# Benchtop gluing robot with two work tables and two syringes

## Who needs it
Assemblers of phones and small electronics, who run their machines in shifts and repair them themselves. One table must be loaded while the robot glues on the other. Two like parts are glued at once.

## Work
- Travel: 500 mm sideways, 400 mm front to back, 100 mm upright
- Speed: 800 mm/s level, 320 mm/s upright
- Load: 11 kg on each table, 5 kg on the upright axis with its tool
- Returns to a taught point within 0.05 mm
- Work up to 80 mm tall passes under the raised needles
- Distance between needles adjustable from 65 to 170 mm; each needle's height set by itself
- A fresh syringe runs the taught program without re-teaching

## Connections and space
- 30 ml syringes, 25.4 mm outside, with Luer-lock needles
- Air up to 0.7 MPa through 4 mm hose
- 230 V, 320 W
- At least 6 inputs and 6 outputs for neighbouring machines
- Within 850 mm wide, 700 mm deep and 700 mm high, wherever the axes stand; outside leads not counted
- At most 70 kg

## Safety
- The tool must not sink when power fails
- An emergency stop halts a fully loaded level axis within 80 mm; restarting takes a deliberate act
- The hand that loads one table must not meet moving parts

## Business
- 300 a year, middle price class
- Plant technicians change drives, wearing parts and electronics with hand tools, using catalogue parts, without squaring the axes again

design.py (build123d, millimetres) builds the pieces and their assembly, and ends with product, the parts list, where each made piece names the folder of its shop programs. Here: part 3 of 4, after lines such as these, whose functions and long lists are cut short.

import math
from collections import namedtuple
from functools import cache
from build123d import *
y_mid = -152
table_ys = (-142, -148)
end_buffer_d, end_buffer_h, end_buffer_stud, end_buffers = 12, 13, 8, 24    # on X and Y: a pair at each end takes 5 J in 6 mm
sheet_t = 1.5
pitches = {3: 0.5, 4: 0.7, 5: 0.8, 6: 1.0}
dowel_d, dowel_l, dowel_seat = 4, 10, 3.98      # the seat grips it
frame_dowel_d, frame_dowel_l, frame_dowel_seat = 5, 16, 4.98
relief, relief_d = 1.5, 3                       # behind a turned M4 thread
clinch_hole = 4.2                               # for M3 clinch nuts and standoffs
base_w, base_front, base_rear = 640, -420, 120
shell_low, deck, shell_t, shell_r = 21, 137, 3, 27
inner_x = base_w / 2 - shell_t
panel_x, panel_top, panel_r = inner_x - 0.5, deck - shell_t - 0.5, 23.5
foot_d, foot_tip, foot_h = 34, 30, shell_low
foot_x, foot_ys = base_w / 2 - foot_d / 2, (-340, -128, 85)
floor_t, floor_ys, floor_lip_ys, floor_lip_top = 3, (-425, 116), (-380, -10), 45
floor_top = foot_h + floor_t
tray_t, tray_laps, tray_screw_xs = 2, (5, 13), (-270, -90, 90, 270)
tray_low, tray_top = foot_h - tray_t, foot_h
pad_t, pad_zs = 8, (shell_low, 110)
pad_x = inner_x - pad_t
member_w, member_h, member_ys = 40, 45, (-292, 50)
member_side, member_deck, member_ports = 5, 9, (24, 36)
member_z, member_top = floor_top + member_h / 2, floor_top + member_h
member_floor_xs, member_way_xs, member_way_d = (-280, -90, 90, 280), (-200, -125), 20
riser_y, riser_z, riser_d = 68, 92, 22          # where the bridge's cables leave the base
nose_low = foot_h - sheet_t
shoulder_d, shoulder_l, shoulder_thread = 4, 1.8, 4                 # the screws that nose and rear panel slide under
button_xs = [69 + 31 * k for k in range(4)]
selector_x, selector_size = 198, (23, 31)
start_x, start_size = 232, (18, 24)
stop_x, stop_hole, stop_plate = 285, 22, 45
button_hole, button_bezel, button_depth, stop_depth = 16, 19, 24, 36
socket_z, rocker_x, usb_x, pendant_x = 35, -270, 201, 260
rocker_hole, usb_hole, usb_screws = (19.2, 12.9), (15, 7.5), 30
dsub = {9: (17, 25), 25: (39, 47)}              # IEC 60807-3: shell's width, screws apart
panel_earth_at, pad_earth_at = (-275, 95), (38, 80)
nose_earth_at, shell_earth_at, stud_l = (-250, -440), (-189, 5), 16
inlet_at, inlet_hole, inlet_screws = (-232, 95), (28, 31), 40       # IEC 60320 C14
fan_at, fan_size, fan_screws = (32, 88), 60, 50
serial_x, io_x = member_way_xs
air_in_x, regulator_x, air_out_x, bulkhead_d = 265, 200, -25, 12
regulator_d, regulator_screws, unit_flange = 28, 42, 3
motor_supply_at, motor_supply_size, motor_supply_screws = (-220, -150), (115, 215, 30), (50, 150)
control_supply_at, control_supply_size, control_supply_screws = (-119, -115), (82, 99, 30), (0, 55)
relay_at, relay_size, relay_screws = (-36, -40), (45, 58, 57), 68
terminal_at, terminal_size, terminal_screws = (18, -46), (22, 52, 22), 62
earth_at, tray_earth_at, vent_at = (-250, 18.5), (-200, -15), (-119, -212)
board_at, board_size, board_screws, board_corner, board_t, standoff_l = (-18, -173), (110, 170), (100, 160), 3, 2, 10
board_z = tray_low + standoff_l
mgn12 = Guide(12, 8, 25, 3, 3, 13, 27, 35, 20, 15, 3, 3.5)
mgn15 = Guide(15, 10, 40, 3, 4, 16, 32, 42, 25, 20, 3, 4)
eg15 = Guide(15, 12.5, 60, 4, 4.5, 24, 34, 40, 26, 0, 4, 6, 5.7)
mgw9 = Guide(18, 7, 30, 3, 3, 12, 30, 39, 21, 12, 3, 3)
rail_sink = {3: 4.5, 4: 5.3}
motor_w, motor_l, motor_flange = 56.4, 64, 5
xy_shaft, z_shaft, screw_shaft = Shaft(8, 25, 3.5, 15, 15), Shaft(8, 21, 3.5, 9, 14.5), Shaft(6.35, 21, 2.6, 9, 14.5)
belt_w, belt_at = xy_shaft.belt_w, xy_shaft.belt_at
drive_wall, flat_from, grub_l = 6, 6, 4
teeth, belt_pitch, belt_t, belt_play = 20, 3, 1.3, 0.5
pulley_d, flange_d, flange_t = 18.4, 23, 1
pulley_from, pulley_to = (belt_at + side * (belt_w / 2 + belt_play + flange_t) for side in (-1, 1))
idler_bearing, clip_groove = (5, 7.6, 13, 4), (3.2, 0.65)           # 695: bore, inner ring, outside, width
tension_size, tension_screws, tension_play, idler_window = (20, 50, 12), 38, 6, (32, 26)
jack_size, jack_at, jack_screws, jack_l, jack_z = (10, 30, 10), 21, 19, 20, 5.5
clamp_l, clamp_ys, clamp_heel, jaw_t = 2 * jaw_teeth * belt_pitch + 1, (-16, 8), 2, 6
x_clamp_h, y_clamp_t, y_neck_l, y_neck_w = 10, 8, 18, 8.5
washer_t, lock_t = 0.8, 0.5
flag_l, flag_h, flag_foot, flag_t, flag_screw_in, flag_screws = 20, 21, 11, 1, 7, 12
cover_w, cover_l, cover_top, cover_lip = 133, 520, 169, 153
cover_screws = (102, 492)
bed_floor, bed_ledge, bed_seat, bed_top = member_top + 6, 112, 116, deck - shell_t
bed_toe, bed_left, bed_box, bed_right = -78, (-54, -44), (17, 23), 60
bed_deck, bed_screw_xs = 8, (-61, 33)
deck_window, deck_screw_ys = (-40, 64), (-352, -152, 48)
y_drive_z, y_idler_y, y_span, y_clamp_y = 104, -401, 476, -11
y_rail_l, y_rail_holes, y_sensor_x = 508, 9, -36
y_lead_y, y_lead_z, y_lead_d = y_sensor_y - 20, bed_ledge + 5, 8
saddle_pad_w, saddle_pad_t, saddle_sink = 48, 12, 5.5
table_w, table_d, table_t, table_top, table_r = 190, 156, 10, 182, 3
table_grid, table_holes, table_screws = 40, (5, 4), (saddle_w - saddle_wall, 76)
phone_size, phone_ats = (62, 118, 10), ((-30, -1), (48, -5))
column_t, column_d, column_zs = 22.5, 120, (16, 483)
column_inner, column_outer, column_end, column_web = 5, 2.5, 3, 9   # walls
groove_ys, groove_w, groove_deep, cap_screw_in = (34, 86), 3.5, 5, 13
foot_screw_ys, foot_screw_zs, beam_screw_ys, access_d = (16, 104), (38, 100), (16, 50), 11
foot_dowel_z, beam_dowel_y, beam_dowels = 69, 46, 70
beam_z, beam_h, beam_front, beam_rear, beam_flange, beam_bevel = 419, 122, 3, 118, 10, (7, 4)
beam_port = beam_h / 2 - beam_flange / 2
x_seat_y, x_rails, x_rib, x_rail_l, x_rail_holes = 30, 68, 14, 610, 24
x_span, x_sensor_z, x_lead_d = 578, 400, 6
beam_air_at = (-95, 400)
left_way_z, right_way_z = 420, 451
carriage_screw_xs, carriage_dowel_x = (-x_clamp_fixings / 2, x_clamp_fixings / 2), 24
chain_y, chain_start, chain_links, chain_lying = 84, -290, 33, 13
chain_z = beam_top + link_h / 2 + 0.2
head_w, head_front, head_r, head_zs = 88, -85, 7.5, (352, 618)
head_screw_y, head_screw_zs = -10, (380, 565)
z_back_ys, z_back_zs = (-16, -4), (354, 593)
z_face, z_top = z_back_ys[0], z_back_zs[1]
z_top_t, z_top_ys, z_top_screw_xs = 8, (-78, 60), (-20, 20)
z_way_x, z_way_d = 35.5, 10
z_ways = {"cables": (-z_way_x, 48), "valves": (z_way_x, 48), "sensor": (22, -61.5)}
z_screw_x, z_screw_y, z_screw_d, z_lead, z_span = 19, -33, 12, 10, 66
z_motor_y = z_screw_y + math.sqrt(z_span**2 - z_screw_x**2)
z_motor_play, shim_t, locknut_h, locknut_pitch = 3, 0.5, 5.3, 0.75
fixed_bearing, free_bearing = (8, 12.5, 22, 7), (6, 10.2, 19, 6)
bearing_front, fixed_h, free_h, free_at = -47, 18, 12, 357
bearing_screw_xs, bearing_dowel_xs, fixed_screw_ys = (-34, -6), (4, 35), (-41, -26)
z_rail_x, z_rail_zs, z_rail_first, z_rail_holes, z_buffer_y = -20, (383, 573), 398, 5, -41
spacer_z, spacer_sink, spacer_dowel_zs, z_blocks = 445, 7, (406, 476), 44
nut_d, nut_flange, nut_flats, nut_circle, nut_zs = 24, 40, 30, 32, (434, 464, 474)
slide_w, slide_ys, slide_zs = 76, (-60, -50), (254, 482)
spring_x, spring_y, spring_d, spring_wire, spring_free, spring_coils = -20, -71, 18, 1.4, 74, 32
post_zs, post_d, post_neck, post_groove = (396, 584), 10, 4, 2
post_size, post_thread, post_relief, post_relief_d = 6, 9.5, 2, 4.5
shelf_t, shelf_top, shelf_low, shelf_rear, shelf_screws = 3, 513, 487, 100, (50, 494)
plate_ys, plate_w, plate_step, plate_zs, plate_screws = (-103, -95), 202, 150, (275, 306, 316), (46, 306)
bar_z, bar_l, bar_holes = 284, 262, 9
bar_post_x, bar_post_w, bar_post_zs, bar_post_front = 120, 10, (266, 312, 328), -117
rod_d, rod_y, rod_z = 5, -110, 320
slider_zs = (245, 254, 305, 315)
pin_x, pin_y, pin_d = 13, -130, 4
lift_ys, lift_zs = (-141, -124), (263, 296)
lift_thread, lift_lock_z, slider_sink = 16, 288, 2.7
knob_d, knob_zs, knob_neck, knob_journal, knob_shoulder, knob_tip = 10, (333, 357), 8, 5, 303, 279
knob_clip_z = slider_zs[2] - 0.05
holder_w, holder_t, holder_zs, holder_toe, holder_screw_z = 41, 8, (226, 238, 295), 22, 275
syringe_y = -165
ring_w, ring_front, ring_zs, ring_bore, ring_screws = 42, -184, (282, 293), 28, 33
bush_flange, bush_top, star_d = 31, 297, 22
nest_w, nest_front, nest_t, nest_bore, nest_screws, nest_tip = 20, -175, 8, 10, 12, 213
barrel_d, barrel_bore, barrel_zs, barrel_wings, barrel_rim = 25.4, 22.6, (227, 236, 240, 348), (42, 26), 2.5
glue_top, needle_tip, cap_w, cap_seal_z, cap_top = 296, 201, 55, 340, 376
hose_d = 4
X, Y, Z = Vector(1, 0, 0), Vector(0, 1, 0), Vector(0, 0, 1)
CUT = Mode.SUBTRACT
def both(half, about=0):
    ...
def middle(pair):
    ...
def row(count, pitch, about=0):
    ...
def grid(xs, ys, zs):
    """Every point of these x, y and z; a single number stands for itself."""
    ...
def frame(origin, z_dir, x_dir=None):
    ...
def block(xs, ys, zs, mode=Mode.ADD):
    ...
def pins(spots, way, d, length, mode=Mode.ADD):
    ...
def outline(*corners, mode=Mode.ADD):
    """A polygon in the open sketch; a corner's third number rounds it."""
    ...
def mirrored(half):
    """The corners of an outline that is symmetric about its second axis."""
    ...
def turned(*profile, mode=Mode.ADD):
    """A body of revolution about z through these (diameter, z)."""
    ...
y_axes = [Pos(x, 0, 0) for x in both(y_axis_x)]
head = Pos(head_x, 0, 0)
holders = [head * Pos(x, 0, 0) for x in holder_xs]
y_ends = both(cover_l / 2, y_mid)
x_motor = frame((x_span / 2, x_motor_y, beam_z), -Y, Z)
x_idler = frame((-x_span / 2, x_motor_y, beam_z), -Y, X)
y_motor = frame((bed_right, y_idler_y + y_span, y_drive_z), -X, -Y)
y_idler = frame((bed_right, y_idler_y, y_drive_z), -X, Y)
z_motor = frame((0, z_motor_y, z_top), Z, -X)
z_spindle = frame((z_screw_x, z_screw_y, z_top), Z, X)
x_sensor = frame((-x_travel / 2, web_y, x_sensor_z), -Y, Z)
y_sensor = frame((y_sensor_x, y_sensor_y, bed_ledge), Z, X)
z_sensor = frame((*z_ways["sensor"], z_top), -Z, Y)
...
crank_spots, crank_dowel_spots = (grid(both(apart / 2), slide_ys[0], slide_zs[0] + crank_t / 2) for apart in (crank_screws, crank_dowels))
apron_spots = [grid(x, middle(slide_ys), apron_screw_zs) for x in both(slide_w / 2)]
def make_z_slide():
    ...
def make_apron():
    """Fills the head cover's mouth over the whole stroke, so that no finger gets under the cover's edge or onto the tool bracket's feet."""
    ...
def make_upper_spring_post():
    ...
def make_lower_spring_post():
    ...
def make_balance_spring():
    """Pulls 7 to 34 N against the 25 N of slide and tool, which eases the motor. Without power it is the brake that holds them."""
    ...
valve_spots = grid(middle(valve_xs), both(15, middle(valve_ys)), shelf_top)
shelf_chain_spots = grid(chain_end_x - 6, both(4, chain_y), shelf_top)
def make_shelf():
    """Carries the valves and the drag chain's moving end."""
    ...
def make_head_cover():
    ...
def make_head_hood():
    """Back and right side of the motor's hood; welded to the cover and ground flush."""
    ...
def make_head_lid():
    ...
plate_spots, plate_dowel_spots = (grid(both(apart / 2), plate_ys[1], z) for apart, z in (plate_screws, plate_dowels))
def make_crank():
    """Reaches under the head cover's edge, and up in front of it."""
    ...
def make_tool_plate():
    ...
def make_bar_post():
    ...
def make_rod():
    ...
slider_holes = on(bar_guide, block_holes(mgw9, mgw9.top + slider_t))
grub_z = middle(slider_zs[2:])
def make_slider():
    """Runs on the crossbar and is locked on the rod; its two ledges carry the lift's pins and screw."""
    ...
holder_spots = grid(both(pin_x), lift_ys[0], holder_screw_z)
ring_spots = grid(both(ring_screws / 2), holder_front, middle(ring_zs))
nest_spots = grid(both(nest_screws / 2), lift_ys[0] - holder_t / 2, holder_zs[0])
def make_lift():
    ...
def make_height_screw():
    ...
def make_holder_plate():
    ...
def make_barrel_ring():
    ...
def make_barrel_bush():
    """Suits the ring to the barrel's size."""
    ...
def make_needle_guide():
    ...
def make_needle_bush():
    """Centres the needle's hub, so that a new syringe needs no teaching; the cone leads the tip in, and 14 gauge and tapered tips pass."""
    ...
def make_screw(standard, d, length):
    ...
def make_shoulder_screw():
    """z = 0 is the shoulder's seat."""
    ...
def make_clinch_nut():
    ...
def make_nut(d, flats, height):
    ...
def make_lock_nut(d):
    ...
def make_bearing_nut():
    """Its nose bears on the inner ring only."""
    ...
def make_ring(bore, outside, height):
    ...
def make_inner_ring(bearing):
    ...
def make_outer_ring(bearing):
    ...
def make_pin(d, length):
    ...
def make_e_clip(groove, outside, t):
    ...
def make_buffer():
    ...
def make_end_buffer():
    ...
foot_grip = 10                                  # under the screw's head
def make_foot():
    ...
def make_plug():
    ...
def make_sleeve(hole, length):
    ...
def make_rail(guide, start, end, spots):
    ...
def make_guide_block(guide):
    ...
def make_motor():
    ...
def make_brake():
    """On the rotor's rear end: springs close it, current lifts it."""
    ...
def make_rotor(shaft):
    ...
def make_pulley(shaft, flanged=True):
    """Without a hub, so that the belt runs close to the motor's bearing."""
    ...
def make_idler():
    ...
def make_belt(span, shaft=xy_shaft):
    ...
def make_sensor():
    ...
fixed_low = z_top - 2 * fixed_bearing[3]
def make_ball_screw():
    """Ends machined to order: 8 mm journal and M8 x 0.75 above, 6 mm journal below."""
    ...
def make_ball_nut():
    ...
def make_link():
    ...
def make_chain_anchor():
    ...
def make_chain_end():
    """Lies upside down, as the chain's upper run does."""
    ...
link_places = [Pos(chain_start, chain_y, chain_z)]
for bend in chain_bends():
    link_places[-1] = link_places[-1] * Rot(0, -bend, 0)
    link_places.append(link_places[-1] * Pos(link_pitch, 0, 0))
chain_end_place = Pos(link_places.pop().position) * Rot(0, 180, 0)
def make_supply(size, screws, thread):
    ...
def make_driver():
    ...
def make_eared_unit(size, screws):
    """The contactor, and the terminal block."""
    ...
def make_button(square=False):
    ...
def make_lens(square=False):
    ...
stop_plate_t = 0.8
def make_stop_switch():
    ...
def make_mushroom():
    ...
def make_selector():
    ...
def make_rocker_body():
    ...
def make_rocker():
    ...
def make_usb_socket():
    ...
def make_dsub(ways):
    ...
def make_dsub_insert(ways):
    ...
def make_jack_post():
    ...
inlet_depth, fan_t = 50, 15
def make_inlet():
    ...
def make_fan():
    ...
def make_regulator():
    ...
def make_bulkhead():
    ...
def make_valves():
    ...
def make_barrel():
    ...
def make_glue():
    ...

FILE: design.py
@cache
def make_piston():
    with BuildPart() as piston:
        turned((0, glue_top - 8), (barrel_bore, glue_top - 4), (barrel_bore, glue_top + 4), (barrel_bore - 2, glue_top + 4), (barrel_bore - 2, glue_top - 3), (0, glue_top - 6.5))
    return piston.part


cap_cord, cap_groove = 2, 19.4


@cache
def make_air_cap():
    top, wing, plug = barrel_zs[3], barrel_wings[0] / 2 + 1.5, barrel_bore - 0.4
    with BuildPart() as cap:
        with BuildSketch(Plane.XY.offset(top + 3)):
            outline(*mirrored([(8, -14, 8), (cap_w / 2, -6, 3), (cap_w / 2, 6, 3), (8, 14, 8)]))
        extrude(amount=-barrel_rim - 6)
        block(both(wing), both(15), (top - barrel_rim, top), CUT)   # the bayonet: the barrel's wings turn in over the hooks
        block(both(16.5), both(15), (top - barrel_rim - 3, top), CUT)
        with BuildSketch(Plane.XZ):
            outline(*mirrored([(cap_w / 2 - 1, top + 3), (cap_w / 2 - 1, top + 4), (3, top + 8)]))
        extrude(amount=1.2, both=True)
        turned((0, cap_seal_z - 5), (plug - 3, cap_seal_z - 5), (plug, cap_seal_z - 3), (plug, cap_seal_z - 1.3), (cap_groove, cap_seal_z - 1.3), (cap_groove, cap_seal_z + 1.3),
               (plug, cap_seal_z + 1.3), (plug, top), (10, top), (9, top + 16), (6, top + 17), (6, cap_top), (0, cap_top))
        pins([(0, 0, cap_top)], -Z, hose_d, cap_top - cap_seal_z + 5, CUT)
    return cap.part


@cache
def make_cap_seal():
    with BuildPart() as seal:
        Torus((cap_groove + cap_cord) / 2, cap_cord / 2)
    return seal.part


needle_d, needle_root = 0.9, holder_zs[0] - nest_t


@cache
def make_needle_hub():
    lock, cone = barrel_zs[:2]
    with BuildPart() as hub:
        turned((needle_d, needle_root), (5, needle_root), (5.95, needle_root + 2), (5.95, holder_zs[0]), (7.8, holder_zs[0]), (7.8, cone - 1), (4.5, cone - 1), (4, lock - 1), (needle_d, lock - 3))
    return hub.part


@cache
def make_needle():
    with BuildPart() as needle:                                     # 20 gauge
        turned((0.6, needle_tip), (needle_d, needle_tip), (needle_d, needle_root + 4), (0.6, needle_root + 4))
    return needle.part


star_stud, star_head = 7, 13


@cache
def make_star_knob():
    """z = 0 is the stud's tip. The shoulder seats on the ring before a hand can crush the barrel."""
    with BuildPart() as knob:
        with BuildSketch(Plane.XY.offset(star_head)):
            Circle(star_d / 2)
            with PolarLocations(star_d / 2 + 2, 6):
                Circle(3.8, mode=CUT)
            fillet(vertices(), 1.5)
        extrude(amount=7)
        turned((0, 0), (3.2, 0), (4, 0.4), (4, star_stud), (10, star_stud), (11, star_head + 7), (7, star_head + 8.5), (0, star_head + 8.5))
    return knob.part


@cache
def make_thumb_screw():
    """z = 0 is the tip."""
    with BuildPart() as screw:
        turned((0, 0), (2.4, 0), (3, 0.3), (3, 6), (11, 6), (12, 6.5), (12, 8), (11, 8.5), (0, 8.5))
    return screw.part


@cache
def make_phone(window):
    w, l, h = phone_size
    with BuildPart() as shell:
        with BuildSketch(Plane.XZ):
            outline(*mirrored([(w / 2, 0, 7), (w / 2, h)]))
        extrude(amount=l / 2, both=True)
        with BuildSketch():
            RectangleRounded(w, l, 12)
        extrude(amount=h, mode=Mode.INTERSECT)
        with BuildSketch(Plane.XY.offset(1)):
            RectangleRounded(w - 13, l - 6, 8)
        extrude(amount=h, mode=CUT)
        with BuildSketch(Plane.XY.offset(4)):
            RectangleRounded(w - 4, l - 4, 10)
        extrude(amount=h, mode=CUT)
        with BuildSketch(Plane.XZ):                                 # the ends are lower than the sides
            outline(*mirrored([(w / 2 - 9, 4, 3), (w / 2 - 4, h + 1)]))
        extrude(amount=l / 2, both=True, mode=CUT)
        pins([(0, 18 - l / 2, 0)], Z, 7, 1, CUT)
        pins([(-w / 2, -l / 5, 6)], X, 5, 4, CUT)
        if window:
            with BuildSketch():
                with Locations((0, 4)):
                    RectangleRounded(w - 20, l - 52, 4)
            extrude(amount=1, mode=CUT)
    return shell.part


# ================================================================ where every copy stands

def each(places, local):
    return [a * b for a in places for b in local]


def seats(spots, way, out=0):
    """For screws that go in along way; their heads bear out from these spots."""
    return [frame(Vector(s) - way * out, -way) for s in spots]


here = [Location()]
tables = [axis * Pos(0, y, 0) for axis, y in zip(y_axes, table_ys)]
y_end_places = each(y_axes, [Pos(0, y_ends[0], 0), Pos(0, y_ends[1], 0) * Rot(0, 0, 180)])
motors = [x_motor, *each(y_axes, [y_motor]), head * z_motor]       # X, Y1, Y2, Z
idlers = [x_idler, *each(y_axes, [y_idler])]
pulleys = list(zip([*motors, head * z_spindle], [xy_shaft] * 3 + [z_shaft, screw_shaft]))
sensors = [x_sensor, *each(y_axes, [y_sensor]), head * z_sensor]
flags = [head * x_flag, *each(tables, [y_flag]), head * z_flag]
clamps = [head * x_clamp, *each(tables, [y_clamp])]
members = [Pos(0, y, member_z) for y in member_ys]
column_places = [Pos(x, 0, 0) for x in both(base_w / 2)]
cap_places = [Pos(x, column_d / 2, column_zs[1]) * Rot(0, 0, turn) for x, turn in zip(both(base_w / 2), (180, 0))]
end_block_places = [Pos(0, 0, beam_z) * Rot(0, turn, 0) for turn in (180, 0)]
bar_posts = [head * Pos(x, 0, 0) for x in both(bar_post_x)]
syringes = each(holders, [Pos(0, syringe_y, 0)])
ball_screw = head * Pos(z_screw_x, z_screw_y, 0)
z_belt = head * frame(((z_screw_x) / 2, (z_screw_y + z_motor_y) / 2, z_top), Z, z_spindle.position - z_motor.position)
idler_bearings = each(idlers, [Pos(0, 0, pulley_from), Pos(0, 0, pulley_to - idler_bearing[3])])
fixed_bearings = each([ball_screw], [Pos(0, 0, fixed_low + k * fixed_bearing[3]) for k in range(2)])
buttons = [on_slope(x) for x in button_xs]
small_dsubs = [plinth * Pos(pendant_x, 0, 0), on_rear(serial_x)]
earths = [(Pos(*earth_at, foot_h), floor_t), (on_rear(*panel_earth_at) * Rot(180, 0, 0), sheet_t), (Pos(*nose_earth_at, nose_low), sheet_t), (frame((*shell_earth_at, deck), -Z), shell_t),
          (Pos(*tray_earth_at, tray_low), tray_t)]
earth_nut_h = 3.2
earth_seats = [*[p * Pos(0, 0, t) for p, t in earths], Pos(*earth_at, floor_top + lock_t + earth_nut_h)]    # the floor's stud has a second nut
pad_earth = frame((-pad_x, *pad_earth_at), X)
bulkheads = [on_rear(air_in_x), on_rear(air_out_x), frame((beam_air_at[0], beam_rear + sheet_t, beam_air_at[1]), Y)]
slot_seats = [*each(idlers, seats(tension_holes, Z, tension_size[2])), *each(motors[3:], seats(motor_holes, -Z, z_top_t))]
washered = each(slot_seats, [Pos(0, 0, washer_t)])
feet = grid(both(foot_x), foot_ys, foot_h)
x_rail_spots, y_rail_spots = tuple(row(x_rail_holes, mgn12.pitch)), tuple(row(y_rail_holes, eg15.pitch, y_mid))
bar_rail_spots = tuple(row(bar_holes, mgw9.pitch))


def rail_seats(guide, spots):
    return [Pos(x, 0, guide.h - rail_sink[guide.screw]) for x in spots]


def lifted(spots, z):
    return [Pos(p + Z * z) for p in spots]


CAP, BUTTON, SUNK, GRUB, HEX = "ISO4762", "ISO7380", "ISO10642", "ISO4026", "ISO4017"
fasteners = {
    "Member screw": (BUTTON, 5, 12, seats(grid(member_floor_xs, member_ys, foot_h), Z)),
    "Pad screw": (SUNK, 5, 20, [s for side in (-1, 1) for s in seats(grid(side * inner_x, both(member_ports[0] / 2, member_ys[1]), both(member_ports[1] / 2, member_z)), X * -side)]),
    "Foot screw": (CAP, 5, 20, seats(feet, Z, foot_grip)),
    "Tray screw": (BUTTON, 4, 6, seats(tray_holes, Z)),
    "Motor supply screw": (BUTTON, 4, 5, seats(motor_supply_holes, Z)),    # both supplies allow 3 of screw inside
    "Control supply screw": (BUTTON, 3, 5, seats(control_supply_holes, Z)),
    "Earth screw": (CAP, 4, 8, [pad_earth * Pos(0, 0, lock_t)]),
    "Unit screw": (BUTTON, 3, 6, seats(unit_holes, -Z, 3)),
    "Board screw": (BUTTON, 3, 6, seats(board_holes, -Z, standoff_l + board_t)),
    "Bed screw": (CAP, 5, 16, each(y_axes, seats(grid(bed_screw_xs, member_ys, bed_floor), -Z))),
    "Y rail screw": (CAP, 4, 16, each(each(y_axes, [y_guide]), rail_seats(eg15, y_rail_spots))),
    "Motor screw": (CAP, 4, 12, each(motors[:3], seats(motor_holes, Z, motor_flange))),
    "Z motor screw": (CAP, 4, 20, each(motors[3:], seats(motor_holes, Z, motor_flange))),
    "Pulley screw": (GRUB, 4, grub_l, [place * frame(way * (shaft.flat + grub_l) + Z * shaft.belt_at, way) for place, shaft in pulleys for way in (X, Y)]),
    "Tension screw": (CAP, 4, 20, washered[:-4]),
    "Axle screw": (CAP, 5, 12, each(idlers, seats([(0, 0, 0)], Z, tension_size[2]))),
    "Jack block screw": (CAP, 4, 16, each(idlers, seats(jack_holes, Z, jack_size[2]))),
    "Jack screw": (HEX, 4, jack_l, each(idlers, seats([(tension_size[0] / 2 + jack_l, 0, -jack_z)], -X))),
    "Sensor screw": (CAP, 3, 8, each(sensors, lifted(sensor_holes, 3))),
    "Flag screw": (BUTTON, 3, 6, each(flags, lifted(flag_holes, flag_t))),
    "X jaw screw": (CAP, 3, 14, each(clamps[:1], seats(jaw_holes, Z, jaw_t))),
    "Y jaw screw": (CAP, 3, 14, each(clamps[1:], lifted(jaw_holes, y_clamp_t))),
    "Guard screw": (SUNK, 3, 10, each(y_axes, seats(guard_spots, -Z))),
    "Deck screw": (SUNK, 3, 10, each(y_axes, seats(grid(middle(bed_left), deck_screw_ys, deck), -Z))),
    "End plate screw": (BUTTON, 5, 16, each(y_end_places, seats(end_spots, Y))),
    "Saddle screw": (CAP, 4, 12, each(tables, lifted(saddle_block_holes, -saddle_sink))),
    "Y clamp screw": (CAP, 4, 14, each(tables, lifted(saddle_clamp_holes, 0))),
    "Y cover screw": (BUTTON, 4, 6, each(y_axes, lifted(grid(both(cover_screws[0] / 2), both(cover_screws[1] / 2, y_mid), cover_top), 0))),
    "Table screw": (CAP, 4, 14, each(tables, lifted(grid(both(table_screws[0] / 2), both(table_screws[1] / 2), table_top), -4.5))),
    "Nose lock screw": (SUNK, 3, 8, seats(nose_lock_spots, -Z)),
    "USB screw": (BUTTON, 3, 6, each([plinth], lifted(grid(both(usb_screws / 2, usb_x), 0, 0), 0))),
    "Rear unit screw": (BUTTON, 3, 10, seats(rear_unit_holes, -Y)),
    "Fan screw": (BUTTON, 4, 25, seats(fan_holes, -Y)),
    "Rear panel screw": (BUTTON, 3, 8, seats(rear_pad_holes, -Y)),
    "Column screw": (CAP, 6, 16, [s for side in (-1, 1) for s in seats(grid(side * base_w / 2, foot_screw_ys, foot_screw_zs), X * -side, column_inner)]),
    "Beam screw": (CAP, 6, 20, [s for side in (-1, 1) for s in seats(grid(side * base_w / 2, beam_screw_ys, both(beam_port, beam_z)), X * -side, column_inner)]),
    "Column cap screw": (BUTTON, 4, 10, seats(grid(both(base_w / 2 + cap_screw_in), groove_ys, column_zs[1]), -Z, sheet_t)),
    "X rail screw": (CAP, 3, 10, each(x_guides, rail_seats(mgn12, x_rail_spots))),
    "End block screw": (CAP, 4, 25, seats(end_block_spots, Y, -5)),
    "Strip screw": (BUTTON, 3, 8, seats(strip_spots, Y)),
    "Beam cover screw": (BUTTON, 3, 8, seats(back_spots, -Y, sheet_t)),
    "Carriage screw": (CAP, 3, 8, each([head], seats(carriage_block_holes, Y, carriage_grip))),
    "X clamp screw": (CAP, 3, 10, each([head], seats(carriage_clamp_holes, Y, -3.5))),
    "Z back screw": (CAP, 4, 16, each([head], seats(grid(carriage_screw_xs, z_face, ear_zs), Y, -4.5))),
    "Z rail screw": (CAP, 3, 12, each([head * z_guide], rail_seats(mgn15, z_rail_hole_zs))),
    "Spacer screw": (CAP, 3, 16, each([head], seats(spacer_holes, Y, -spacer_sink))),
    "Ball nut screw": (CAP, 4, 16, each([head], lifted(nut_holes, nut_zs[2] - nut_zs[1]))),
    "Free block screw": (CAP, 4, 35, each([head], seats(grid(bearing_screw_xs, bearing_front, free_z), Y, -5))),
    "Fixed block screw": (CAP, 4, 35, each([head], seats(grid(bearing_screw_xs, bearing_front, fixed_z), Y, -5))),
    "Z top screw": (CAP, 4, 12, each([head], lifted(top_screw_spots, z_top_t - 4.2))),
    "Slide screw": (CAP, 4, 12, each([head], seats(slide_screw_spots, Y, -4.5))),
    "Crank screw": (CAP, 5, 20, each([head], seats(crank_spots, -Y, slide_ys[1] - slide_ys[0]))),
    "Apron screw": (BUTTON, 3, 6, each([head], seats(apron_spots[0], X, sheet_t) + seats(apron_spots[1], -X, sheet_t))),
    "Shelf screw": (BUTTON, 4, 10, each([head], seats(shelf_spots, -Y, shelf_t))),
    "Valve screw": (BUTTON, 3, 8, each([head], seats(valve_spots, Z, shelf_t))),
    "Chain screw": (BUTTON, 3, 6, lifted(chain_spots, 2) + each([head], lifted(shelf_chain_spots, 2))),
    "Head cover screw": (BUTTON, 3, 6, each([head], [s for side in (-1, 1) for s in seats(grid(side * head_w / 2, head_screw_y, head_screw_zs), X * -side)])),
    "Tool plate screw": (CAP, 5, 10, each([head], seats(plate_spots, Y, plate_ys[1] - plate_ys[0] - 5))),
    "Crossbar screw": (CAP, 3, 8, each([head * bar_guide], rail_seats(mgw9, bar_rail_spots))),
    "Rod screw": (GRUB, 3, 4, each(bar_posts, seats([(0, rod_y, rod_z)], Y, rod_d / 2 + 4))),
    "Slider screw": (CAP, 3, 8, each(holders, seats(slider_holes, Y, -slider_sink))),
    "Lift screw": (GRUB, 3, 5, each(holders, seats([(pin_x, pin_y, lift_lock_z)], -X, (pin_d - 0.03) / 2 + 5))),
    "Pin screw": (GRUB, 3, 6, each(holders, seats(grid(both(pin_x), pin_y, grub_z), Y, (pin_d - 0.03) / 2 + 6))),
    "Drag screw": (GRUB, 3, 6, each(holders, seats([(0, pin_y, grub_z)], Y, (knob_journal - 0.04) / 2 + 6))),
    "Holder screw": (CAP, 3, 10, each(holders, seats(holder_spots, Y, holder_t - 2.5))),
    "Ring screw": (SUNK, 3, 14, each(holders, seats(ring_spots, -Y, holder_t))),
    "Guide screw": (CAP, 3, 10, each(holders, seats(nest_spots, Z, nest_t - 3.2))),
    "Bush screw": (GRUB, 3, 4, each(syringes, seats([(0, 0, holder_zs[0] - nest_t / 2)], Y, (nest_bore - 0.03) / 2 + 4))),
}

buffers = each([head], [frame((z_rail_x, z_buffer_y, z_back_zs[0] + free_h), Z), frame((z_rail_x, z_buffer_y, z_top - fixed_h), -Z)])
end_buffer_places = each(end_block_places, seats(end_block_buffer_spots, X)) + each(tables, seats(saddle_buffer_spots[0], Y) + seats(saddle_buffer_spots[1], -Y))

dowels = [*each(tables, lifted(grid(both(table_screws[0] / 2), 0, table_top - table_t), -dowel_l / 2)),
          *each([head], seats([*grid(carriage_dowel_x, z_back_ys[1], ear_zs), *[p for z in bearing_dowel_zs for p in grid(bearing_dowel_xs, z_face, z)],
                               *crank_dowel_spots, *plate_dowel_spots, *spacer_dowel_spots, *bracket_dowel_spots], Y, -dowel_l / 2))]
frame_dowels = [*[p for xs, y in zip(member_dowel_xs, member_ys) for p in lifted(grid(xs, y, bed_floor), -frame_dowel_l)],
                *[p for side in (-1, 1) for p in seats(grid(side * inner_x, member_ys[1], pad_dowel_zs), X * side)],
                *[p for ys, zs in ((foot_screw_ys, foot_dowel_z), (beam_dowel_y, beam_dowel_zs)) for side in (-1, 1) for p in seats(grid(side * base_w / 2, ys, zs), X * side, -column_inner)]]
column_plugs = [place * frame(p + X * side * column_t, X * side) for place, side in zip(column_places, (-1, 1)) for p in column_screw_spots]
jack_posts = each(small_dsubs, lifted(grid(both(dsub[9][1] / 2), 0, 0), 0)) + each([on_rear(io_x)], lifted(grid(both(dsub[25][1] / 2), 0, 0), 0))


def screws(name):
    standard, d, length, places = fasteners[name]
    return [place * make_screw(standard, d, length) for place in places]


def behind(place, t):
    return place * Pos(0, 0, -sheet_t - t)


if __name__ == "__main__":
    assembly = Compound(children=[
        Pos() * make_floor(),  # Floor-1
        Pos() * make_tray(),  # Tray-1
        *[p * make_cross_member() for p in members],  # Cross member
        Pos() * make_left_pad(),  # Left pad-1
        Pos() * make_right_pad(),  # Right pad-1
        *[p * make_pin(frame_dowel_d, frame_dowel_l) for p in frame_dowels],  # Frame dowel
        *[p * make_foot() for p in lifted(feet, -foot_h)],  # Foot
        *[p * make_lock_nut(5) for p in lifted(feet, floor_t)],  # Foot nut
        Pos() * make_shell(),  # Shell-1
        Pos() * make_nose(),  # Nose-1
        Pos() * make_left_cheek(),  # Left cheek-1
        Pos() * make_right_cheek(),  # Right cheek-1
        *[frame((p.X, p.Y, panel_top - sheet_t), -Z) * make_clinch_nut() for p in nose_lock_spots],  # Nose nut
        *[p * make_shoulder_screw() for p in seats(nose_screw_spots, Z)],  # Nose screw
        Pos() * make_rear_panel(),  # Rear panel-1
        *[p * make_shoulder_screw() for p in seats(rear_lip_spots, Z)],  # Rear lip screw
        Pos(*board_at, board_z) * make_board(),  # Controller board-1
        *[Pos(p) * make_ring(3, clinch_hole, standoff_l) for p in board_holes],  # Standoff
        *[p * make_pin(4, stud_l) for p, _ in earths],  # Earth stud
        *[p * make_ring(4.3, 8, lock_t) for p in [*earth_seats, pad_earth]],  # Earth lock washer
        *[p * Pos(0, 0, lock_t) * make_nut(4, 7, earth_nut_h) for p in earth_seats],  # Earth nut
        *[frame(p, Y) * make_sleeve(member_way_d, member_w) for p in grid(member_way_xs, member_ys[1] + member_w / 2, member_z)],  # Member sleeve
        *[frame((side * pad_x, riser_y, riser_z), X * -side) * make_sleeve(riser_d, pad_t + shell_t + column_inner) for side in (-1, 1)],  # Riser sleeve
        *[frame((side * base_w / 2, riser_y, z), X * -side) * make_sleeve(riser_d, column_inner) for side, z in ((-1, left_way_z), (1, right_way_z))],  # Column sleeve
        *[p * frame((bed_left[0], y_lead_y, y_lead_z), -X) * make_sleeve(y_lead_d, bed_left[1] - bed_left[0]) for p in y_axes],  # Bed sleeve
        frame(x_sensor.position + Y * drive_wall, Y) * make_sleeve(x_lead_d, drive_wall),  # Beam sleeve-1
        Pos(*motor_supply_at, tray_top) * make_supply(motor_supply_size, motor_supply_screws, 4),  # Motor supply-1
        Pos(*control_supply_at, tray_top) * make_supply(control_supply_size, control_supply_screws, 3),  # Control supply-1
        *[p * make_driver() for p in driver_places],  # Driver
        Pos(*relay_at, tray_top) * make_eared_unit(relay_size, relay_screws),  # Stop relay-1
        Pos(*terminal_at, tray_top) * make_eared_unit(terminal_size, terminal_screws),  # Terminal block-1
        *[p * make_button() for p in buttons[:1]],  # Purge button
        *[p * make_lens() for p in buttons[:1]],  # Purge lens
        *[p * make_button() for p in buttons[1:3]],  # Run button
        *[p * make_lens() for p in buttons[1:3]],  # Run lens
        *[p * make_button() for p in buttons[3:]],  # Reset button
        *[p * make_lens() for p in buttons[3:]],  # Reset lens
        on_slope(start_x) * make_button(True),  # Start button-1
        on_slope(start_x) * make_lens(True),  # Start lens-1
        *[behind(p, 4) * make_nut(button_hole, 19, 4) for p in [*buttons, on_slope(start_x)]],  # Button nut
        on_slope(selector_x) * make_selector(),  # Program selector-1
        on_slope(stop_x) * make_ring(stop_hole + 0.3, stop_plate, stop_plate_t),  # Stop plate-1
        on_slope(stop_x) * make_stop_switch(),  # Stop switch-1
        on_slope(stop_x) * make_mushroom(),  # Stop mushroom-1
        behind(on_slope(stop_x), 5) * make_nut(stop_hole, 26, 5),  # Stop nut-1
        plinth * Pos(rocker_x, 0, 0) * make_rocker_body(),  # Mains switch-1
        plinth * Pos(rocker_x, 0, 0) * make_rocker(),  # Mains rocker-1
        plinth * Pos(usb_x, 0, 0) * make_usb_socket(),  # USB socket-1
        *[p * make_dsub(9) for p in small_dsubs],  # Serial socket
        *[p * make_dsub_insert(9) for p in small_dsubs],  # Serial insert
        on_rear(io_x) * make_dsub(25),  # IO socket-1
        on_rear(io_x) * make_dsub_insert(25),  # IO insert-1
        *[p * make_jack_post() for p in jack_posts],  # Socket post
        on_rear(*inlet_at) * make_inlet(),  # Mains inlet-1
        on_rear(*fan_at) * make_fan(),  # Fan-1
        on_rear(regulator_x) * make_regulator(),  # Air regulator-1
        *[p * make_lock_nut(3) for p in seats(rear_unit_holes, Y, sheet_t + unit_flange)],  # Rear unit nut
        *[p * make_lock_nut(4) for p in seats(fan_holes, Y, sheet_t + fan_t)],  # Fan nut
        *[p * make_bulkhead() for p in bulkheads],  # Air union
        *[behind(p, 4) * make_nut(bulkhead_d, 15, 4) for p in bulkheads],  # Union nut

        *[p * make_motor() for p in motors[:3]],  # Motor
        *[p * make_rotor(xy_shaft) for p in motors[:3]],  # Rotor
        *[p * make_pulley(xy_shaft) for p in motors[:3]],  # Pulley
        motors[3] * make_motor(),  # Z motor-1
        motors[3] * make_rotor(z_shaft),  # Z rotor-1
        motors[3] * make_brake(),  # Z brake-1
        motors[3] * make_pulley(z_shaft),  # Z motor pulley-1
        head * z_spindle * make_pulley(screw_shaft, False),  # Z screw pulley-1
        *[p * make_idler() for p in idlers],  # Idler
        *[p * make_inner_ring(idler_bearing) for p in idler_bearings],  # Idler inner ring
        *[p * make_outer_ring(idler_bearing) for p in idler_bearings],  # Idler outer ring
        *[p * make_idler_axle() for p in idlers],  # Idler axle
        *[p * Pos(0, 0, pulley_to) * make_e_clip(3.2, 7, 0.6) for p in idlers],  # Idler clip
        *[p * make_tension_plate() for p in idlers],  # Tension plate
        *[p * make_ring(4.3, 9, washer_t) for p in slot_seats],  # Slot washer
        *[p * make_lock_nut(4) for p in washered[-4:]],  # Z motor nut
        *[p * make_jack_block() for p in idlers],  # Jack block
        x_idler * Pos(x_span / 2, 0, 0) * make_belt(x_span),  # X belt-1
        *[p * Pos(y_span / 2, 0, 0) * make_belt(y_span) for p in idlers[1:]],  # Y belt
        z_belt * make_belt(z_span, z_shaft),  # Z belt-1
        clamps[0] * make_x_belt_clamp(),  # X belt clamp-1
        *[p * make_y_belt_clamp() for p in clamps[1:]],  # Y belt clamp
        clamps[0] * make_x_belt_jaw(),  # X belt jaw-1
        *[p * make_belt_jaw() for p in clamps[1:]],  # Belt jaw
        *[p * make_sensor() for p in sensors],  # Home sensor
        *[p * make_flag() for p in flags],  # Flag
        *[p * make_buffer() for p in buffers],  # Buffer
        *[p * make_end_buffer() for p in end_buffer_places],  # End buffer
        *[p * make_pin(dowel_d, dowel_l) for p in dowels],  # Dowel

        *[p * make_y_bed() for p in y_axes],  # Y bed
        *[p * y_guide * make_rail(eg15, *both(y_rail_l / 2, y_mid), y_rail_spots) for p in y_axes],  # Y rail
        *[p * make_guide_block(eg15) for p in each(tables, y_block_places)],  # Y block
        *[p * make_belt_guard() for p in y_axes],  # Belt guard
        *[p * make_y_end_plate() for p in y_end_places],  # Y end plate
        *[p * Pos(0, y_mid, 0) * make_y_cover() for p in y_axes],  # Y cover
        *[p * make_saddle() for p in tables],  # Saddle
        *[p * make_table() for p in tables],  # Table
        tables[0] * Pos(*phone_ats[0], table_top) * make_phone(False),  # Phone back-1
        tables[0] * Pos(*phone_ats[1], table_top) * make_phone(True),  # Phone frame-1

        column_places[0] * make_left_column(),  # Left column-1
        column_places[1] * make_right_column(),  # Right column-1
        *[p * make_column_cap() for p in cap_places],  # Column cap
        *[p * make_plug() for p in column_plugs],  # Column plug
        Pos() * make_beam(),  # Beam-1
        Pos() * make_face_strip(),  # Face strip-1
        Pos() * make_beam_cover(),  # Beam cover-1
        *[p * make_end_block() for p in end_block_places],  # End block
        *[p * make_rail(mgn12, *both(x_rail_l / 2), x_rail_spots) for p in x_guides],  # X rail
        *[head * p * make_guide_block(mgn12) for p in x_block_places],  # X block
        head * make_carriage(),  # Carriage-1
        Pos(chain_start, chain_y, chain_z) * make_chain_anchor(),  # Chain anchor-1
        *[p * make_link() for p in link_places],  # Chain link
        chain_end_place * make_chain_end(),  # Chain end-1

        head * make_z_back(),  # Z back plate-1
        head * make_z_top(),  # Z top plate-1
        *[head * Pos(*way, z_top + z_top_t) * make_sleeve(z_way_d, z_top_t) for way in z_ways.values()],  # Head sleeve
        head * make_fixed_block(),  # Fixed bearing block-1
        head * make_free_block(),  # Free bearing block-1
        head * z_guide * make_rail(mgn15, *z_rail_zs, tuple(z_rail_hole_zs)),  # Z rail-1
        *[head * p * make_guide_block(mgn15) for p in z_block_places],  # Z block
        ball_screw * make_ball_screw(),  # Ball screw-1
        ball_screw * make_ball_nut(),  # Ball nut-1
        *[p * make_inner_ring(fixed_bearing) for p in fixed_bearings],  # Fixed inner ring
        *[p * make_outer_ring(fixed_bearing) for p in fixed_bearings],  # Fixed outer ring
        ball_screw * Pos(0, 0, fixed_low - shim_t) * make_ring(16, fixed_bearing[2] - 0.2, shim_t),  # Bearing shim-1
        ball_screw * Pos(0, 0, z_top) * make_bearing_nut(),  # Locknut-1
        ball_screw * Pos(0, 0, free_at) * make_inner_ring(free_bearing),  # Free inner ring-1
        ball_screw * Pos(0, 0, free_at) * make_outer_ring(free_bearing),  # Free outer ring-1
        ball_screw * Pos(0, 0, free_at - 0.7) * make_e_clip(4, 9, 0.7),  # Ball screw clip-1
        head * make_nut_bracket(),  # Nut bracket-1
        head * make_z_spacer(),  # Z spacer-1
        head * make_z_slide(),  # Z slide-1
        head * make_apron(),  # Apron-1
        head * frame((spring_x, bearing_front, post_zs[1]), -Y) * make_upper_spring_post(),  # Upper spring post-1
        head * frame((spring_x, slide_ys[0], post_zs[0]), -Y) * make_lower_spring_post(),  # Lower spring post-1
        head * Pos(spring_x, spring_y, post_zs[0] + post_neck / 2) * make_balance_spring(),  # Balance spring-1
        head * make_shelf(),  # Shelf-1
        head * make_valves(),  # Valve block-1
        head * make_head_cover(),  # Head cover-1
        head * make_head_hood(),  # Head hood-1
        head * make_head_lid(),  # Head lid-1

        head * make_crank(),  # Tool bracket-1
        head * make_tool_plate(),  # Tool plate-1
        head * bar_guide * make_rail(mgw9, *both(bar_l / 2), bar_rail_spots),  # Crossbar-1
        *[p * bar_guide * make_guide_block(mgw9) for p in holders],  # Crossbar block
        *[p * make_bar_post() for p in bar_posts],  # End post
        head * Pos(0, rod_y, rod_z) * make_rod(),  # Lock rod-1
        *[p * make_slider() for p in holders],  # Slider
        *[p * Pos(0, rod_y, rod_z + rod_d / 2) * make_thumb_screw() for p in holders],  # Thumb screw
        *[p * make_pin(pin_d - 0.03, slider_zs[3] - slider_zs[0]) for p in each(holders, lifted(grid(both(pin_x), pin_y, slider_zs[0]), 0))],  # Lift pin
        *[p * make_lift() for p in holders],  # Lift
        *[p * Pos(0, pin_y, 0) * make_height_screw() for p in holders],  # Height screw
        *[p * Pos(0, pin_y, knob_clip_z - 0.6) * Rot(0, 0, 90) * make_e_clip(3.2, 7, 0.6) for p in holders],  # Height screw clip
        *[p * make_holder_plate() for p in holders],  # Holder plate
        *[p * make_barrel_ring() for p in holders],  # Barrel ring
        *[p * make_barrel_bush() for p in syringes],  # Barrel bush
        *[p * frame((0, -barrel_d / 2, middle(ring_zs)), -Y, Z) * make_star_knob() for p in syringes],  # Star knob
        *[p * make_needle_guide() for p in holders],  # Needle guide
        *[p * make_needle_bush() for p in syringes],  # Needle bush
        *[p * make_barrel() for p in syringes],  # Barrel
        *[p * make_glue() for p in syringes],  # Glue
        *[p * make_piston() for p in syringes],  # Piston
        *[p * make_air_cap() for p in syringes],  # Air cap
        *[p * Pos(0, 0, cap_seal_z) * make_cap_seal() for p in syringes],  # Cap seal
        *[p * Pos(0, 0, cap_top - 10.5) * make_ring(6, 8, 8) for p in syringes],  # Cap ferrule
        *[p * make_needle_hub() for p in syringes],  # Needle hub
        *[p * make_needle() for p in syringes],  # Needle

        *screws("Member screw"),  # Member screw
        *screws("Pad screw"),  # Pad screw
        *screws("Foot screw"),  # Foot screw
        *screws("Tray screw"),  # Tray screw
        *screws("Motor supply screw"),  # Motor supply screw
        *screws("Control supply screw"),  # Control supply screw
        *screws("Earth screw"),  # Earth screw
        *screws("Unit screw"),  # Unit screw
        *screws("Board screw"),  # Board screw
        *screws("Bed screw"),  # Bed screw
        *screws("Y rail screw"),  # Y rail screw
        *screws("Motor screw"),  # Motor screw
        *screws("Z motor screw"),  # Z motor screw
        *screws("Pulley screw"),  # Pulley screw
        *screws("Tension screw"),  # Tension screw
        *screws("Axle screw"),  # Axle screw
        *screws("Jack block screw"),  # Jack block screw
        *screws("Jack screw"),  # Jack screw
        *screws("Sensor screw"),  # Sensor screw
        *screws("Flag screw"),  # Flag screw
        *screws("X jaw screw"),  # X jaw screw
        *screws("Y jaw screw"),  # Y jaw screw
        *screws("Guard screw"),  # Guard screw
        *screws("Deck screw"),  # Deck screw
        *screws("End plate screw"),  # End plate screw
        *screws("Saddle screw"),  # Saddle screw
        *screws("Y clamp screw"),  # Y clamp screw
        *screws("Y cover screw"),  # Y cover screw
        *screws("Table screw"),  # Table screw
        *screws("Nose lock screw"),  # Nose lock screw
        *screws("USB screw"),  # USB screw
        *screws("Rear unit screw"),  # Rear unit screw
        *screws("Fan screw"),  # Fan screw
        *screws("Rear panel screw"),  # Rear panel screw
        *screws("Column screw"),  # Column screw
        *screws("Beam screw"),  # Beam screw
        *screws("Column cap screw"),  # Column cap screw
        *screws("X rail screw"),  # X rail screw
        *screws("End block screw"),  # End block screw
        *screws("Strip screw"),  # Strip screw
        *screws("Beam cover screw"),  # Beam cover screw
        *screws("Carriage screw"),  # Carriage screw
        *screws("X clamp screw"),  # X clamp screw
        *screws("Z back screw"),  # Z back screw
        *screws("Z rail screw"),  # Z rail screw
        *screws("Spacer screw"),  # Spacer screw
        *screws("Ball nut screw"),  # Ball nut screw
        *screws("Free block screw"),  # Free block screw
        *screws("Fixed block screw"),  # Fixed block screw
        *screws("Z top screw"),  # Z top screw
        *screws("Slide screw"),  # Slide screw
        *screws("Crank screw"),  # Crank screw
        *screws("Apron screw"),  # Apron screw
        *screws("Shelf screw"),  # Shelf screw
        *screws("Valve screw"),  # Valve screw
        *screws("Chain screw"),  # Chain screw
        *screws("Head cover screw"),  # Head cover screw
        *screws("Tool plate screw"),  # Tool plate screw
        *screws("Crossbar screw"),  # Crossbar screw
        *screws("Rod screw"),  # Rod screw
        *screws("Slider screw"),  # Slider screw
        *screws("Lift screw"),  # Lift screw
        *screws("Pin screw"),  # Pin screw
        *screws("Drag screw"),  # Drag screw
        *screws("Holder screw"),  # Holder screw
        *screws("Ring screw"),  # Ring screw
        *screws("Guide screw"),  # Guide screw
        *screws("Bush screw"),  # Bush screw
    ])

    # ============================================================ the product

    def made(material, finish, *names):
        return {n: {"folder": n.lower().replace(" ", "_"), "material": material, "finish": finish} for n in names}

    def bought(what, finish, material, grams=None, **more):
        return {"bought": what, "finish": finish, "material": material, **({"grams": grams} if grams else {}), **more}

    def threads(spots, way, d, depth, male=False, pitch=None):
        return [{"male": male, "d": d, "pitch": pitch or pitches[d], "from": tuple(Vector(s)), "to": tuple(Vector(s) + way * depth)} for s in spots]

    def flange_threads(apart):
        return threads(grid(both(apart / 2), 0, -sheet_t), -Z, 3, 6)

    def guide(name, rail_piece, block_piece, sizes, rail_grams, block_grams, finish="steel"):
        return {rail_piece: bought(name, "steel", "bearing steel 100Cr6", rail_grams),
                block_piece: bought(name, finish, "bearing steel 100Cr6", block_grams, threads=threads(block_holes(sizes, sizes.top), -Z, sizes.block_screw, sizes.thread))}

    def grub_threads(shaft):
        return [thread for way in (X, Y) for thread in threads([way * pulley_d / 2 + Z * shaft.belt_at], -way, 4, (pulley_d - shaft.d) / 2)]

    def button(name, colour, what, contacts=1):
        what = f"push button switch 16 mm, {what}, {contacts} NO, 24 V 1 A"
        return {f"{name} button": bought(what, "black plastic", "PBT-GF30 V0", 8, threads=threads([(0, 0, 0)], -Z, button_hole, 14, True, 1)),
                f"{name} lens": bought(what, f"{colour} plastic", "PC", 1)}

    WHITE, BLACK, SILVER = "#e4e4e1 paint", "#1e1e20 paint", "aluminium"
    BRIGHT = ("Table screw", "Tool plate screw", "Holder screw")
    MOTOR = "stepper motor NEMA 23, 57 x 64, 1.5 N m, 3 A, 36 V drive, shaft 8 x 25 with two flats, 200 N radial at 15"
    Z_MOTOR = "stepper motor NEMA 23, 57 x 64, 1.5 N m, 3 A, 36 V drive, shaft 8 x 21 with two flats, with power-off brake 0.6 N m, 24 V 5 W"
    BALL_SCREW = "ball screw SFU1210 with flanged nut, ends machined"
    CHAIN = "cable drag chain 10 x 20, pitch 20, pivoting end brackets with tie combs"
    STOP, ROCKER = "emergency stop switch 22 mm, twist release, 2 NC, 24 V 3 A", "mains rocker switch, 2 poles, 250 V 6 A"
    DB9, DB25, AIR_CAP, NEEDLE = "D-sub 9 socket", "D-sub 25 socket", "syringe adapter head 30 ml, 0.7 MPa", "dispensing needle 20 G, Luer lock"

    pieces = {
        **made("steel DC01", WHITE, "Shell", "Nose", "Left cheek", "Right cheek", "Rear panel", "Y cover", "Head cover", "Head hood", "Head lid"),
        **made("steel DC01", "zinc steel", "Floor", "Tray", "Shelf", "Flag"),
        **made("steel DC01", BLACK, "Apron"),
        **made("steel DC01", "#6f6560 paint", "Column cap", "Beam cover"),
        **made("mild steel S235", "zinc steel", "Left pad", "Right pad"),
        **made("aluminium 6063-T6", SILVER, "Cross member", "Y bed", "Y end plate", "Saddle", "Carriage", "Belt guard"),
        **made("aluminium 6063-T6", "#9a8270 anodised aluminium", "Left column", "Right column", "Beam"),
        **made("aluminium 6063-T6", "#8f7c58 anodised aluminium", "Face strip"),
        **made("aluminium 6061-T6", SILVER, "Tension plate", "Jack block", "X belt clamp", "Y belt clamp", "Belt jaw", "X belt jaw", "Table", "End block", "Z back plate", "Z top plate",
               "Fixed bearing block", "Free bearing block", "Nut bracket", "Z spacer", "Tool plate", "End post", "Slider", "Lift"),
        **made("aluminium 6061-T6", "#1c1c1e anodised aluminium", "Z slide", "Tool bracket", "Holder plate", "Barrel ring"),
        **made("stainless steel 303", "stainless steel", "Upper spring post", "Lower spring post"),
        **made("hardened shaft steel", "chrome", "Lock rod"),
        **made("alloy steel 42CrMo4", "nickel", "Height screw"),
        **made("alloy steel 42CrMo4", "blackened steel", "Idler axle"),
        **made("brass C360", "nickel", "Needle guide", "Needle bush"),
        **made("acetal (POM)", "black plastic", "Barrel bush"),
        **made("spring steel", "steel", "Balance spring"),
        **made("FR4", "green plastic", "Controller board"),

        **{name: {"bought": f"{standard} M{d}x{length}", **({"finish": "stainless steel"} if standard == BUTTON or name in BRIGHT else {})} for name, (standard, d, length, _) in fasteners.items()},
        "Standoff": {"bought": f"STANDOFF M3x{standoff_l}"}, "Earth stud": {"bought": f"STUD M4x{stud_l}"}, "Earth nut": {"bought": "ISO4032 M4"},
        "Earth lock washer": bought("toothed lock washer DIN 6798 A 4.3", "zinc steel", "spring steel"),
        **{f"{name} sleeve": bought(f"rubber cable sleeve for a {d} mm hole, cut to length", "black rubber", "rubber EPDM")
           for name, d in (("Member", member_way_d), ("Riser", riser_d), ("Column", riser_d), ("Bed", y_lead_d), ("Beam", x_lead_d), ("Head", z_way_d))},
        **{f"{name} nut": {"bought": f"ISO10511 M{d}"} for name, d in (("Foot", 5), ("Rear unit", 3), ("Fan", 4), ("Z motor", 4))},
        "Slot washer": {"bought": "ISO7089 M4"},
        "Drag screw": bought("set screw M3 x 6 with nylon tip", "blackened steel", "steel", threads=threads([(0, 0, 0)], -Z, 3, 6, True)),
        "Bearing shim": bought("shim ring DIN 988 16 x 22, chosen so that the top plate nips the outer rings", "steel", "spring steel"),
        "Dowel": {"bought": f"ISO2338 {dowel_d}x{dowel_l}"}, "Frame dowel": {"bought": f"ISO2338 {frame_dowel_d}x{frame_dowel_l}"}, "Nose nut": {"bought": "CLINCH M3"},
        **{name: bought(f"low-head shoulder screw M3 x {shoulder_thread}, shoulder {shoulder_d} x {shoulder_l}", "stainless steel", "stainless steel 303",
                        threads=threads([(0, 0, 0)], -Z, 3, shoulder_thread, True)) for name in ("Nose screw", "Rear lip screw")},
        "Locknut": bought("self-locking bearing nut M8 x 0.75", "steel", "steel", threads=threads([(0, 0, 0)], Z, 8, locknut_h, pitch=locknut_pitch)),
        "Idler clip": {"bought": "DIN6799 3.2"}, "Height screw clip": {"bought": "DIN6799 3.2"}, "Ball screw clip": {"bought": "DIN6799 4"},
        "Idler inner ring": {"bought": "BEARING 695"}, "Idler outer ring": {"bought": "BEARING 695"},
        "Free inner ring": {"bought": "BEARING 626"}, "Free outer ring": {"bought": "BEARING 626"},
        "Fixed inner ring": bought("angular contact ball bearing 708, 8 x 22 x 7", "steel", "bearing steel 100Cr6", 4),
        "Fixed outer ring": bought("angular contact ball bearing 708, 8 x 22 x 7", "steel", "bearing steel 100Cr6", 8),
        "Foot": bought("rubber foot 34 x 21 with steel washer", "black rubber", "rubber NR", 18),
        "Buffer": bought("push-in rubber buffer 8 x 3", "black rubber", "rubber NR"),
        "End buffer": bought(f"polyurethane buffer {end_buffer_d} x {end_buffer_h} with M4 stud, 2.5 J in 6 mm", "black rubber", "TPU", 3, threads=threads([(0, 0, 0)], -Z, 4, end_buffer_stud, True)),
        "Column plug": bought(f"rubber blanking plug for an {access_d} mm hole", "black rubber", "rubber EPDM"),

        **guide("linear guide MGN12C", "X rail", "X block", mgn12, 395, 34),
        **guide("linear guide EGH15SA with grease nipples", "Y rail", "Y block", eg15, 635, 90),
        **guide("linear guide MGN15C", "Z rail", "Z block", mgn15, 200, 59),
        **guide("linear guide MGW9C", "Crossbar", "Crossbar block", mgw9, 215, 40, "blackened steel"),
        "Motor": bought(MOTOR, BLACK, "steel", 640), "Rotor": bought(MOTOR, "steel", "steel", 240),
        "Z motor": bought(Z_MOTOR, BLACK, "steel", 640), "Z rotor": bought(Z_MOTOR, "steel", "steel", 240), "Z brake": bought(Z_MOTOR, "steel", "steel", 130),
        **{name: bought(f"timing pulley HTD 3M, {teeth} teeth, {shaft.belt_w} wide, bore {shaft.d}, no hub, {rims}", SILVER, "aluminium", threads=grub_threads(shaft))
           for name, shaft, rims in (("Pulley", xy_shaft, "flanged"), ("Z motor pulley", z_shaft, "flanged"), ("Z screw pulley", screw_shaft, "no flanges"))},
        "Idler": bought(f"toothed idler pulley HTD 3M, {teeth} teeth, {belt_w} wide, with a bearing seat of {idler_bearing[2]} at each end", SILVER, "aluminium"),
        "X belt": bought("timing belt HTD 3M x 15, steel cord, open, 1215 long", "black rubber", "TPU", 46),
        "Y belt": bought("timing belt HTD 3M x 15, steel cord, open, 1011 long", "black rubber", "TPU", 38),
        "Z belt": bought("timing belt HTD 192-3M-9", "black rubber", "rubber CR", 4),
        "Ball screw": bought(BALL_SCREW, "steel", "bearing steel 100Cr6", 180, threads=threads([(0, 0, z_top + locknut_h)], -Z, 8, locknut_h + 0.5, True, locknut_pitch)),
        "Ball nut": bought(BALL_SCREW, "steel", "bearing steel 100Cr6", 140),
        **{name: bought(CHAIN, "black plastic", "PA6-GF30") for name in ("Chain anchor", "Chain link", "Chain end")},
        "Home sensor": bought("slotted optical sensor, 5 mm gap, 24 V NPN", "black plastic", "PBT-GF30", 4),

        "Motor supply": bought("power supply 90-264 V AC to 36 V 8.9 A, 320 W, enclosed", SILVER, "aluminium", 900,
                               threads=threads(grid(both(motor_supply_screws[0] / 2), both(motor_supply_screws[1] / 2), 0), Z, 4, 5)),
        "Control supply": bought("power supply 85-264 V AC to 24 V 2.2 A, 50 W, enclosed", SILVER, "aluminium", 230, threads=threads(grid(0, both(control_supply_screws[1] / 2), 0), Z, 3, 5)),
        "Driver": bought("microstepping stepper driver 20-50 V 4.2 A", BLACK, "aluminium", 280),
        "Stop relay": bought("mini contactor, 3 NO 9 A at 250 V AC and a mirror NC contact, coil 24 V DC 1.8 W", "black plastic", "PBT-GF30 V0", 200),
        "Terminal block": bought("distribution terminal block 2 x 5, 300 V 20 A", "grey plastic", "PA6 V0", 45),
        **button("Purge", "#d9b414", "round yellow"), **button("Run", "#10c050", "round green"), **button("Reset", "#e8570f", "round orange", 2), **button("Start", "#087a3c", "oblong green"),
        "Button nut": bought("panel nut M16 x 1", "black plastic", "PA6", threads=threads([(0, 0, 0)], Z, button_hole, 4, pitch=1)),
        "Program selector": bought("push-wheel code switch, 2 digits BCD, snap-in", "black plastic", "ABS", 14),
        "Stop switch": bought(STOP, "black plastic", "PA6 V0", 30, threads=threads([(0, 0, 0)], -Z, stop_hole, 14, True, 1)), "Stop mushroom": bought(STOP, "#d3122a plastic", "PA6", 10),
        "Stop plate": bought("yellow legend plate 45 for a stop button", "#eaa820 plastic", "ABS"),
        "Stop nut": bought("panel nut M22 x 1", "black plastic", "PA6", threads=threads([(0, 0, 0)], Z, stop_hole, 5, pitch=1)),
        "Mains switch": bought(ROCKER, "black plastic", "PA6 V0", 5), "Mains rocker": bought(ROCKER, "#a01020 plastic", "PC V0", 1),
        "USB socket": bought("USB A panel socket", "steel", "PVC", 12, threads=flange_threads(usb_screws)),
        "Serial socket": bought(DB9, "steel", "steel", 9, threads=flange_threads(dsub[9][1])), "Serial insert": bought(DB9, "#1c46c0 plastic", "PBT-GF30 V0", 1),
        "IO socket": bought(DB25, "steel", "steel", 16, threads=flange_threads(dsub[25][1])), "IO insert": bought(DB25, "#1c46c0 plastic", "PBT-GF30 V0", 2),
        "Socket post": bought("D-sub jack screw M3", "nickel", "brass", threads=threads([(0, 0, 0)], -Z, 3, 6, True)),
        "Mains inlet": bought("mains inlet IEC C14 with fuse 4 A and filter, 250 V", "black plastic", "PA6 V0", 55),
        "Fan": bought("fan 60 x 15, 24 V 2 W", "black plastic", "PBT-GF30 V0", 40),
        "Air regulator": bought("miniature air regulator 0.05-0.69 MPa with 5 um filter, gauge in its knob, push-in ports", "grey plastic", "PBT-GF30", 100),
        "Air union": bought("push-in bulkhead union for 4 mm hose", "nickel", "brass", threads=threads([(0, 0, 0)], -Z, bulkhead_d, 17, True, 1)),
        "Union nut": bought("bulkhead nut M12 x 1", "nickel", "brass", threads=threads([(0, 0, 0)], Z, bulkhead_d, 4, pitch=1)),
        "Valve block": bought("two 3/2 solenoid valves on a manifold, 24 V 1 W each, 0.7 MPa, with vacuum ejector and needle valve for suck-back, push-in fittings", "grey plastic", "aluminium", 60,
                              threads=threads(valve_spots, Z, 3, 6)),

        "Lift pin": bought("ground shaft 4 e8 x 70, hardened", "steel", "bearing steel 100Cr6"),
        "Thumb screw": bought("knurled thumb screw DIN 653 M3 x 6", "stainless steel", "stainless steel 303", threads=threads([(0, 0, 6)], -Z, 3, 6, True)),
        "Star knob": bought("star knob 22 with M4 x 7 stud, nylon tip", "black plastic", "PA6-GF30", 5, threads=threads([(0, 0, star_stud)], -Z, 4, star_stud, True)),
        "Barrel": bought("syringe barrel 30 ml, Luer lock", "clear", "PP"), "Piston": bought("syringe piston 30 ml", "clear", "LDPE"),
        "Glue": bought("epoxy resin, the glue that is dispensed", "#5a6e96 plastic", "resin", prop=True),
        "Air cap": bought(AIR_CAP, "#12963c plastic", "acetal (POM)"), "Cap ferrule": bought(AIR_CAP, "stainless steel", "stainless steel 304"),

        "Cap seal": bought("O-ring 19.4 x 2", "black rubber", "rubber EPDM"),
        "Needle hub": bought(NEEDLE, "#d9a6c0 plastic", "PP"), "Needle": bought(NEEDLE, "stainless steel", "stainless steel 304"),
        "Phone back": bought("phone back shell, the work", "chrome", "aluminium", prop=True), "Phone frame": bought("phone frame, the work", "chrome", "aluminium", prop=True),
    }
    pieces["Deck screw"]["finish"] = pieces["Nose lock screw"]["finish"] = WHITE
    pieces["Height screw"]["threads"] = threads([(0, 0, knob_tip)], Z, 4, knob_shoulder - relief - knob_tip, True)
    pieces["Lift"]["threads"] = threads([(0, pin_y, lift_zs[1])], -Z, 4, lift_thread)
    for post in ("Upper spring post", "Lower spring post"):
        pieces[post]["threads"] = threads([(0, 0, -post_relief)], -Z, post_size, post_thread - post_relief, True)
    pieces["Fixed bearing block"]["threads"] = threads([(spring_x, bearing_front, post_zs[1])], Y, post_size, post_thread + 1)
    pieces["Z slide"]["threads"] = threads([(spring_x, slide_ys[0], post_zs[0])], Y, post_size, slide_ys[1] - slide_ys[0])

    def nth(k, *names):
        return [f"{name}-{k}" for name in names]

    def share(name, k=1, of=1, count=None):
        """The kth of so many equal shares of a piece's copies."""
        size = (count or len(fasteners[name][3])) // of
        return [f"{name}-{n + 1}" for n in range((k - 1) * size, k * size)]

    def shares(k, of, *names):
        return [copy for name in names for copy in share(name, k, of)]

    def pair(name, k):
        return [f"{name}-{2 * k - 1}", f"{name}-{2 * k}"]

    def pairs(name, *ks):
        return [copy for k in ks for copy in pair(name, k)]

    axes, sides = ("X", "Y1", "Y2", "Z"), ("left", "right")
    head_sleeves, plug_copies = share("Head sleeve", count=len(z_ways)), [share("Column plug", k, 2, len(column_plugs)) for k in (1, 2)]
    z_motor_washers, z_motor_nuts = share("Slot washer", count=len(slot_seats))[-4:], share("Z motor nut", count=4)
    moving_links = range(chain_lying + 1, chain_links + 1)
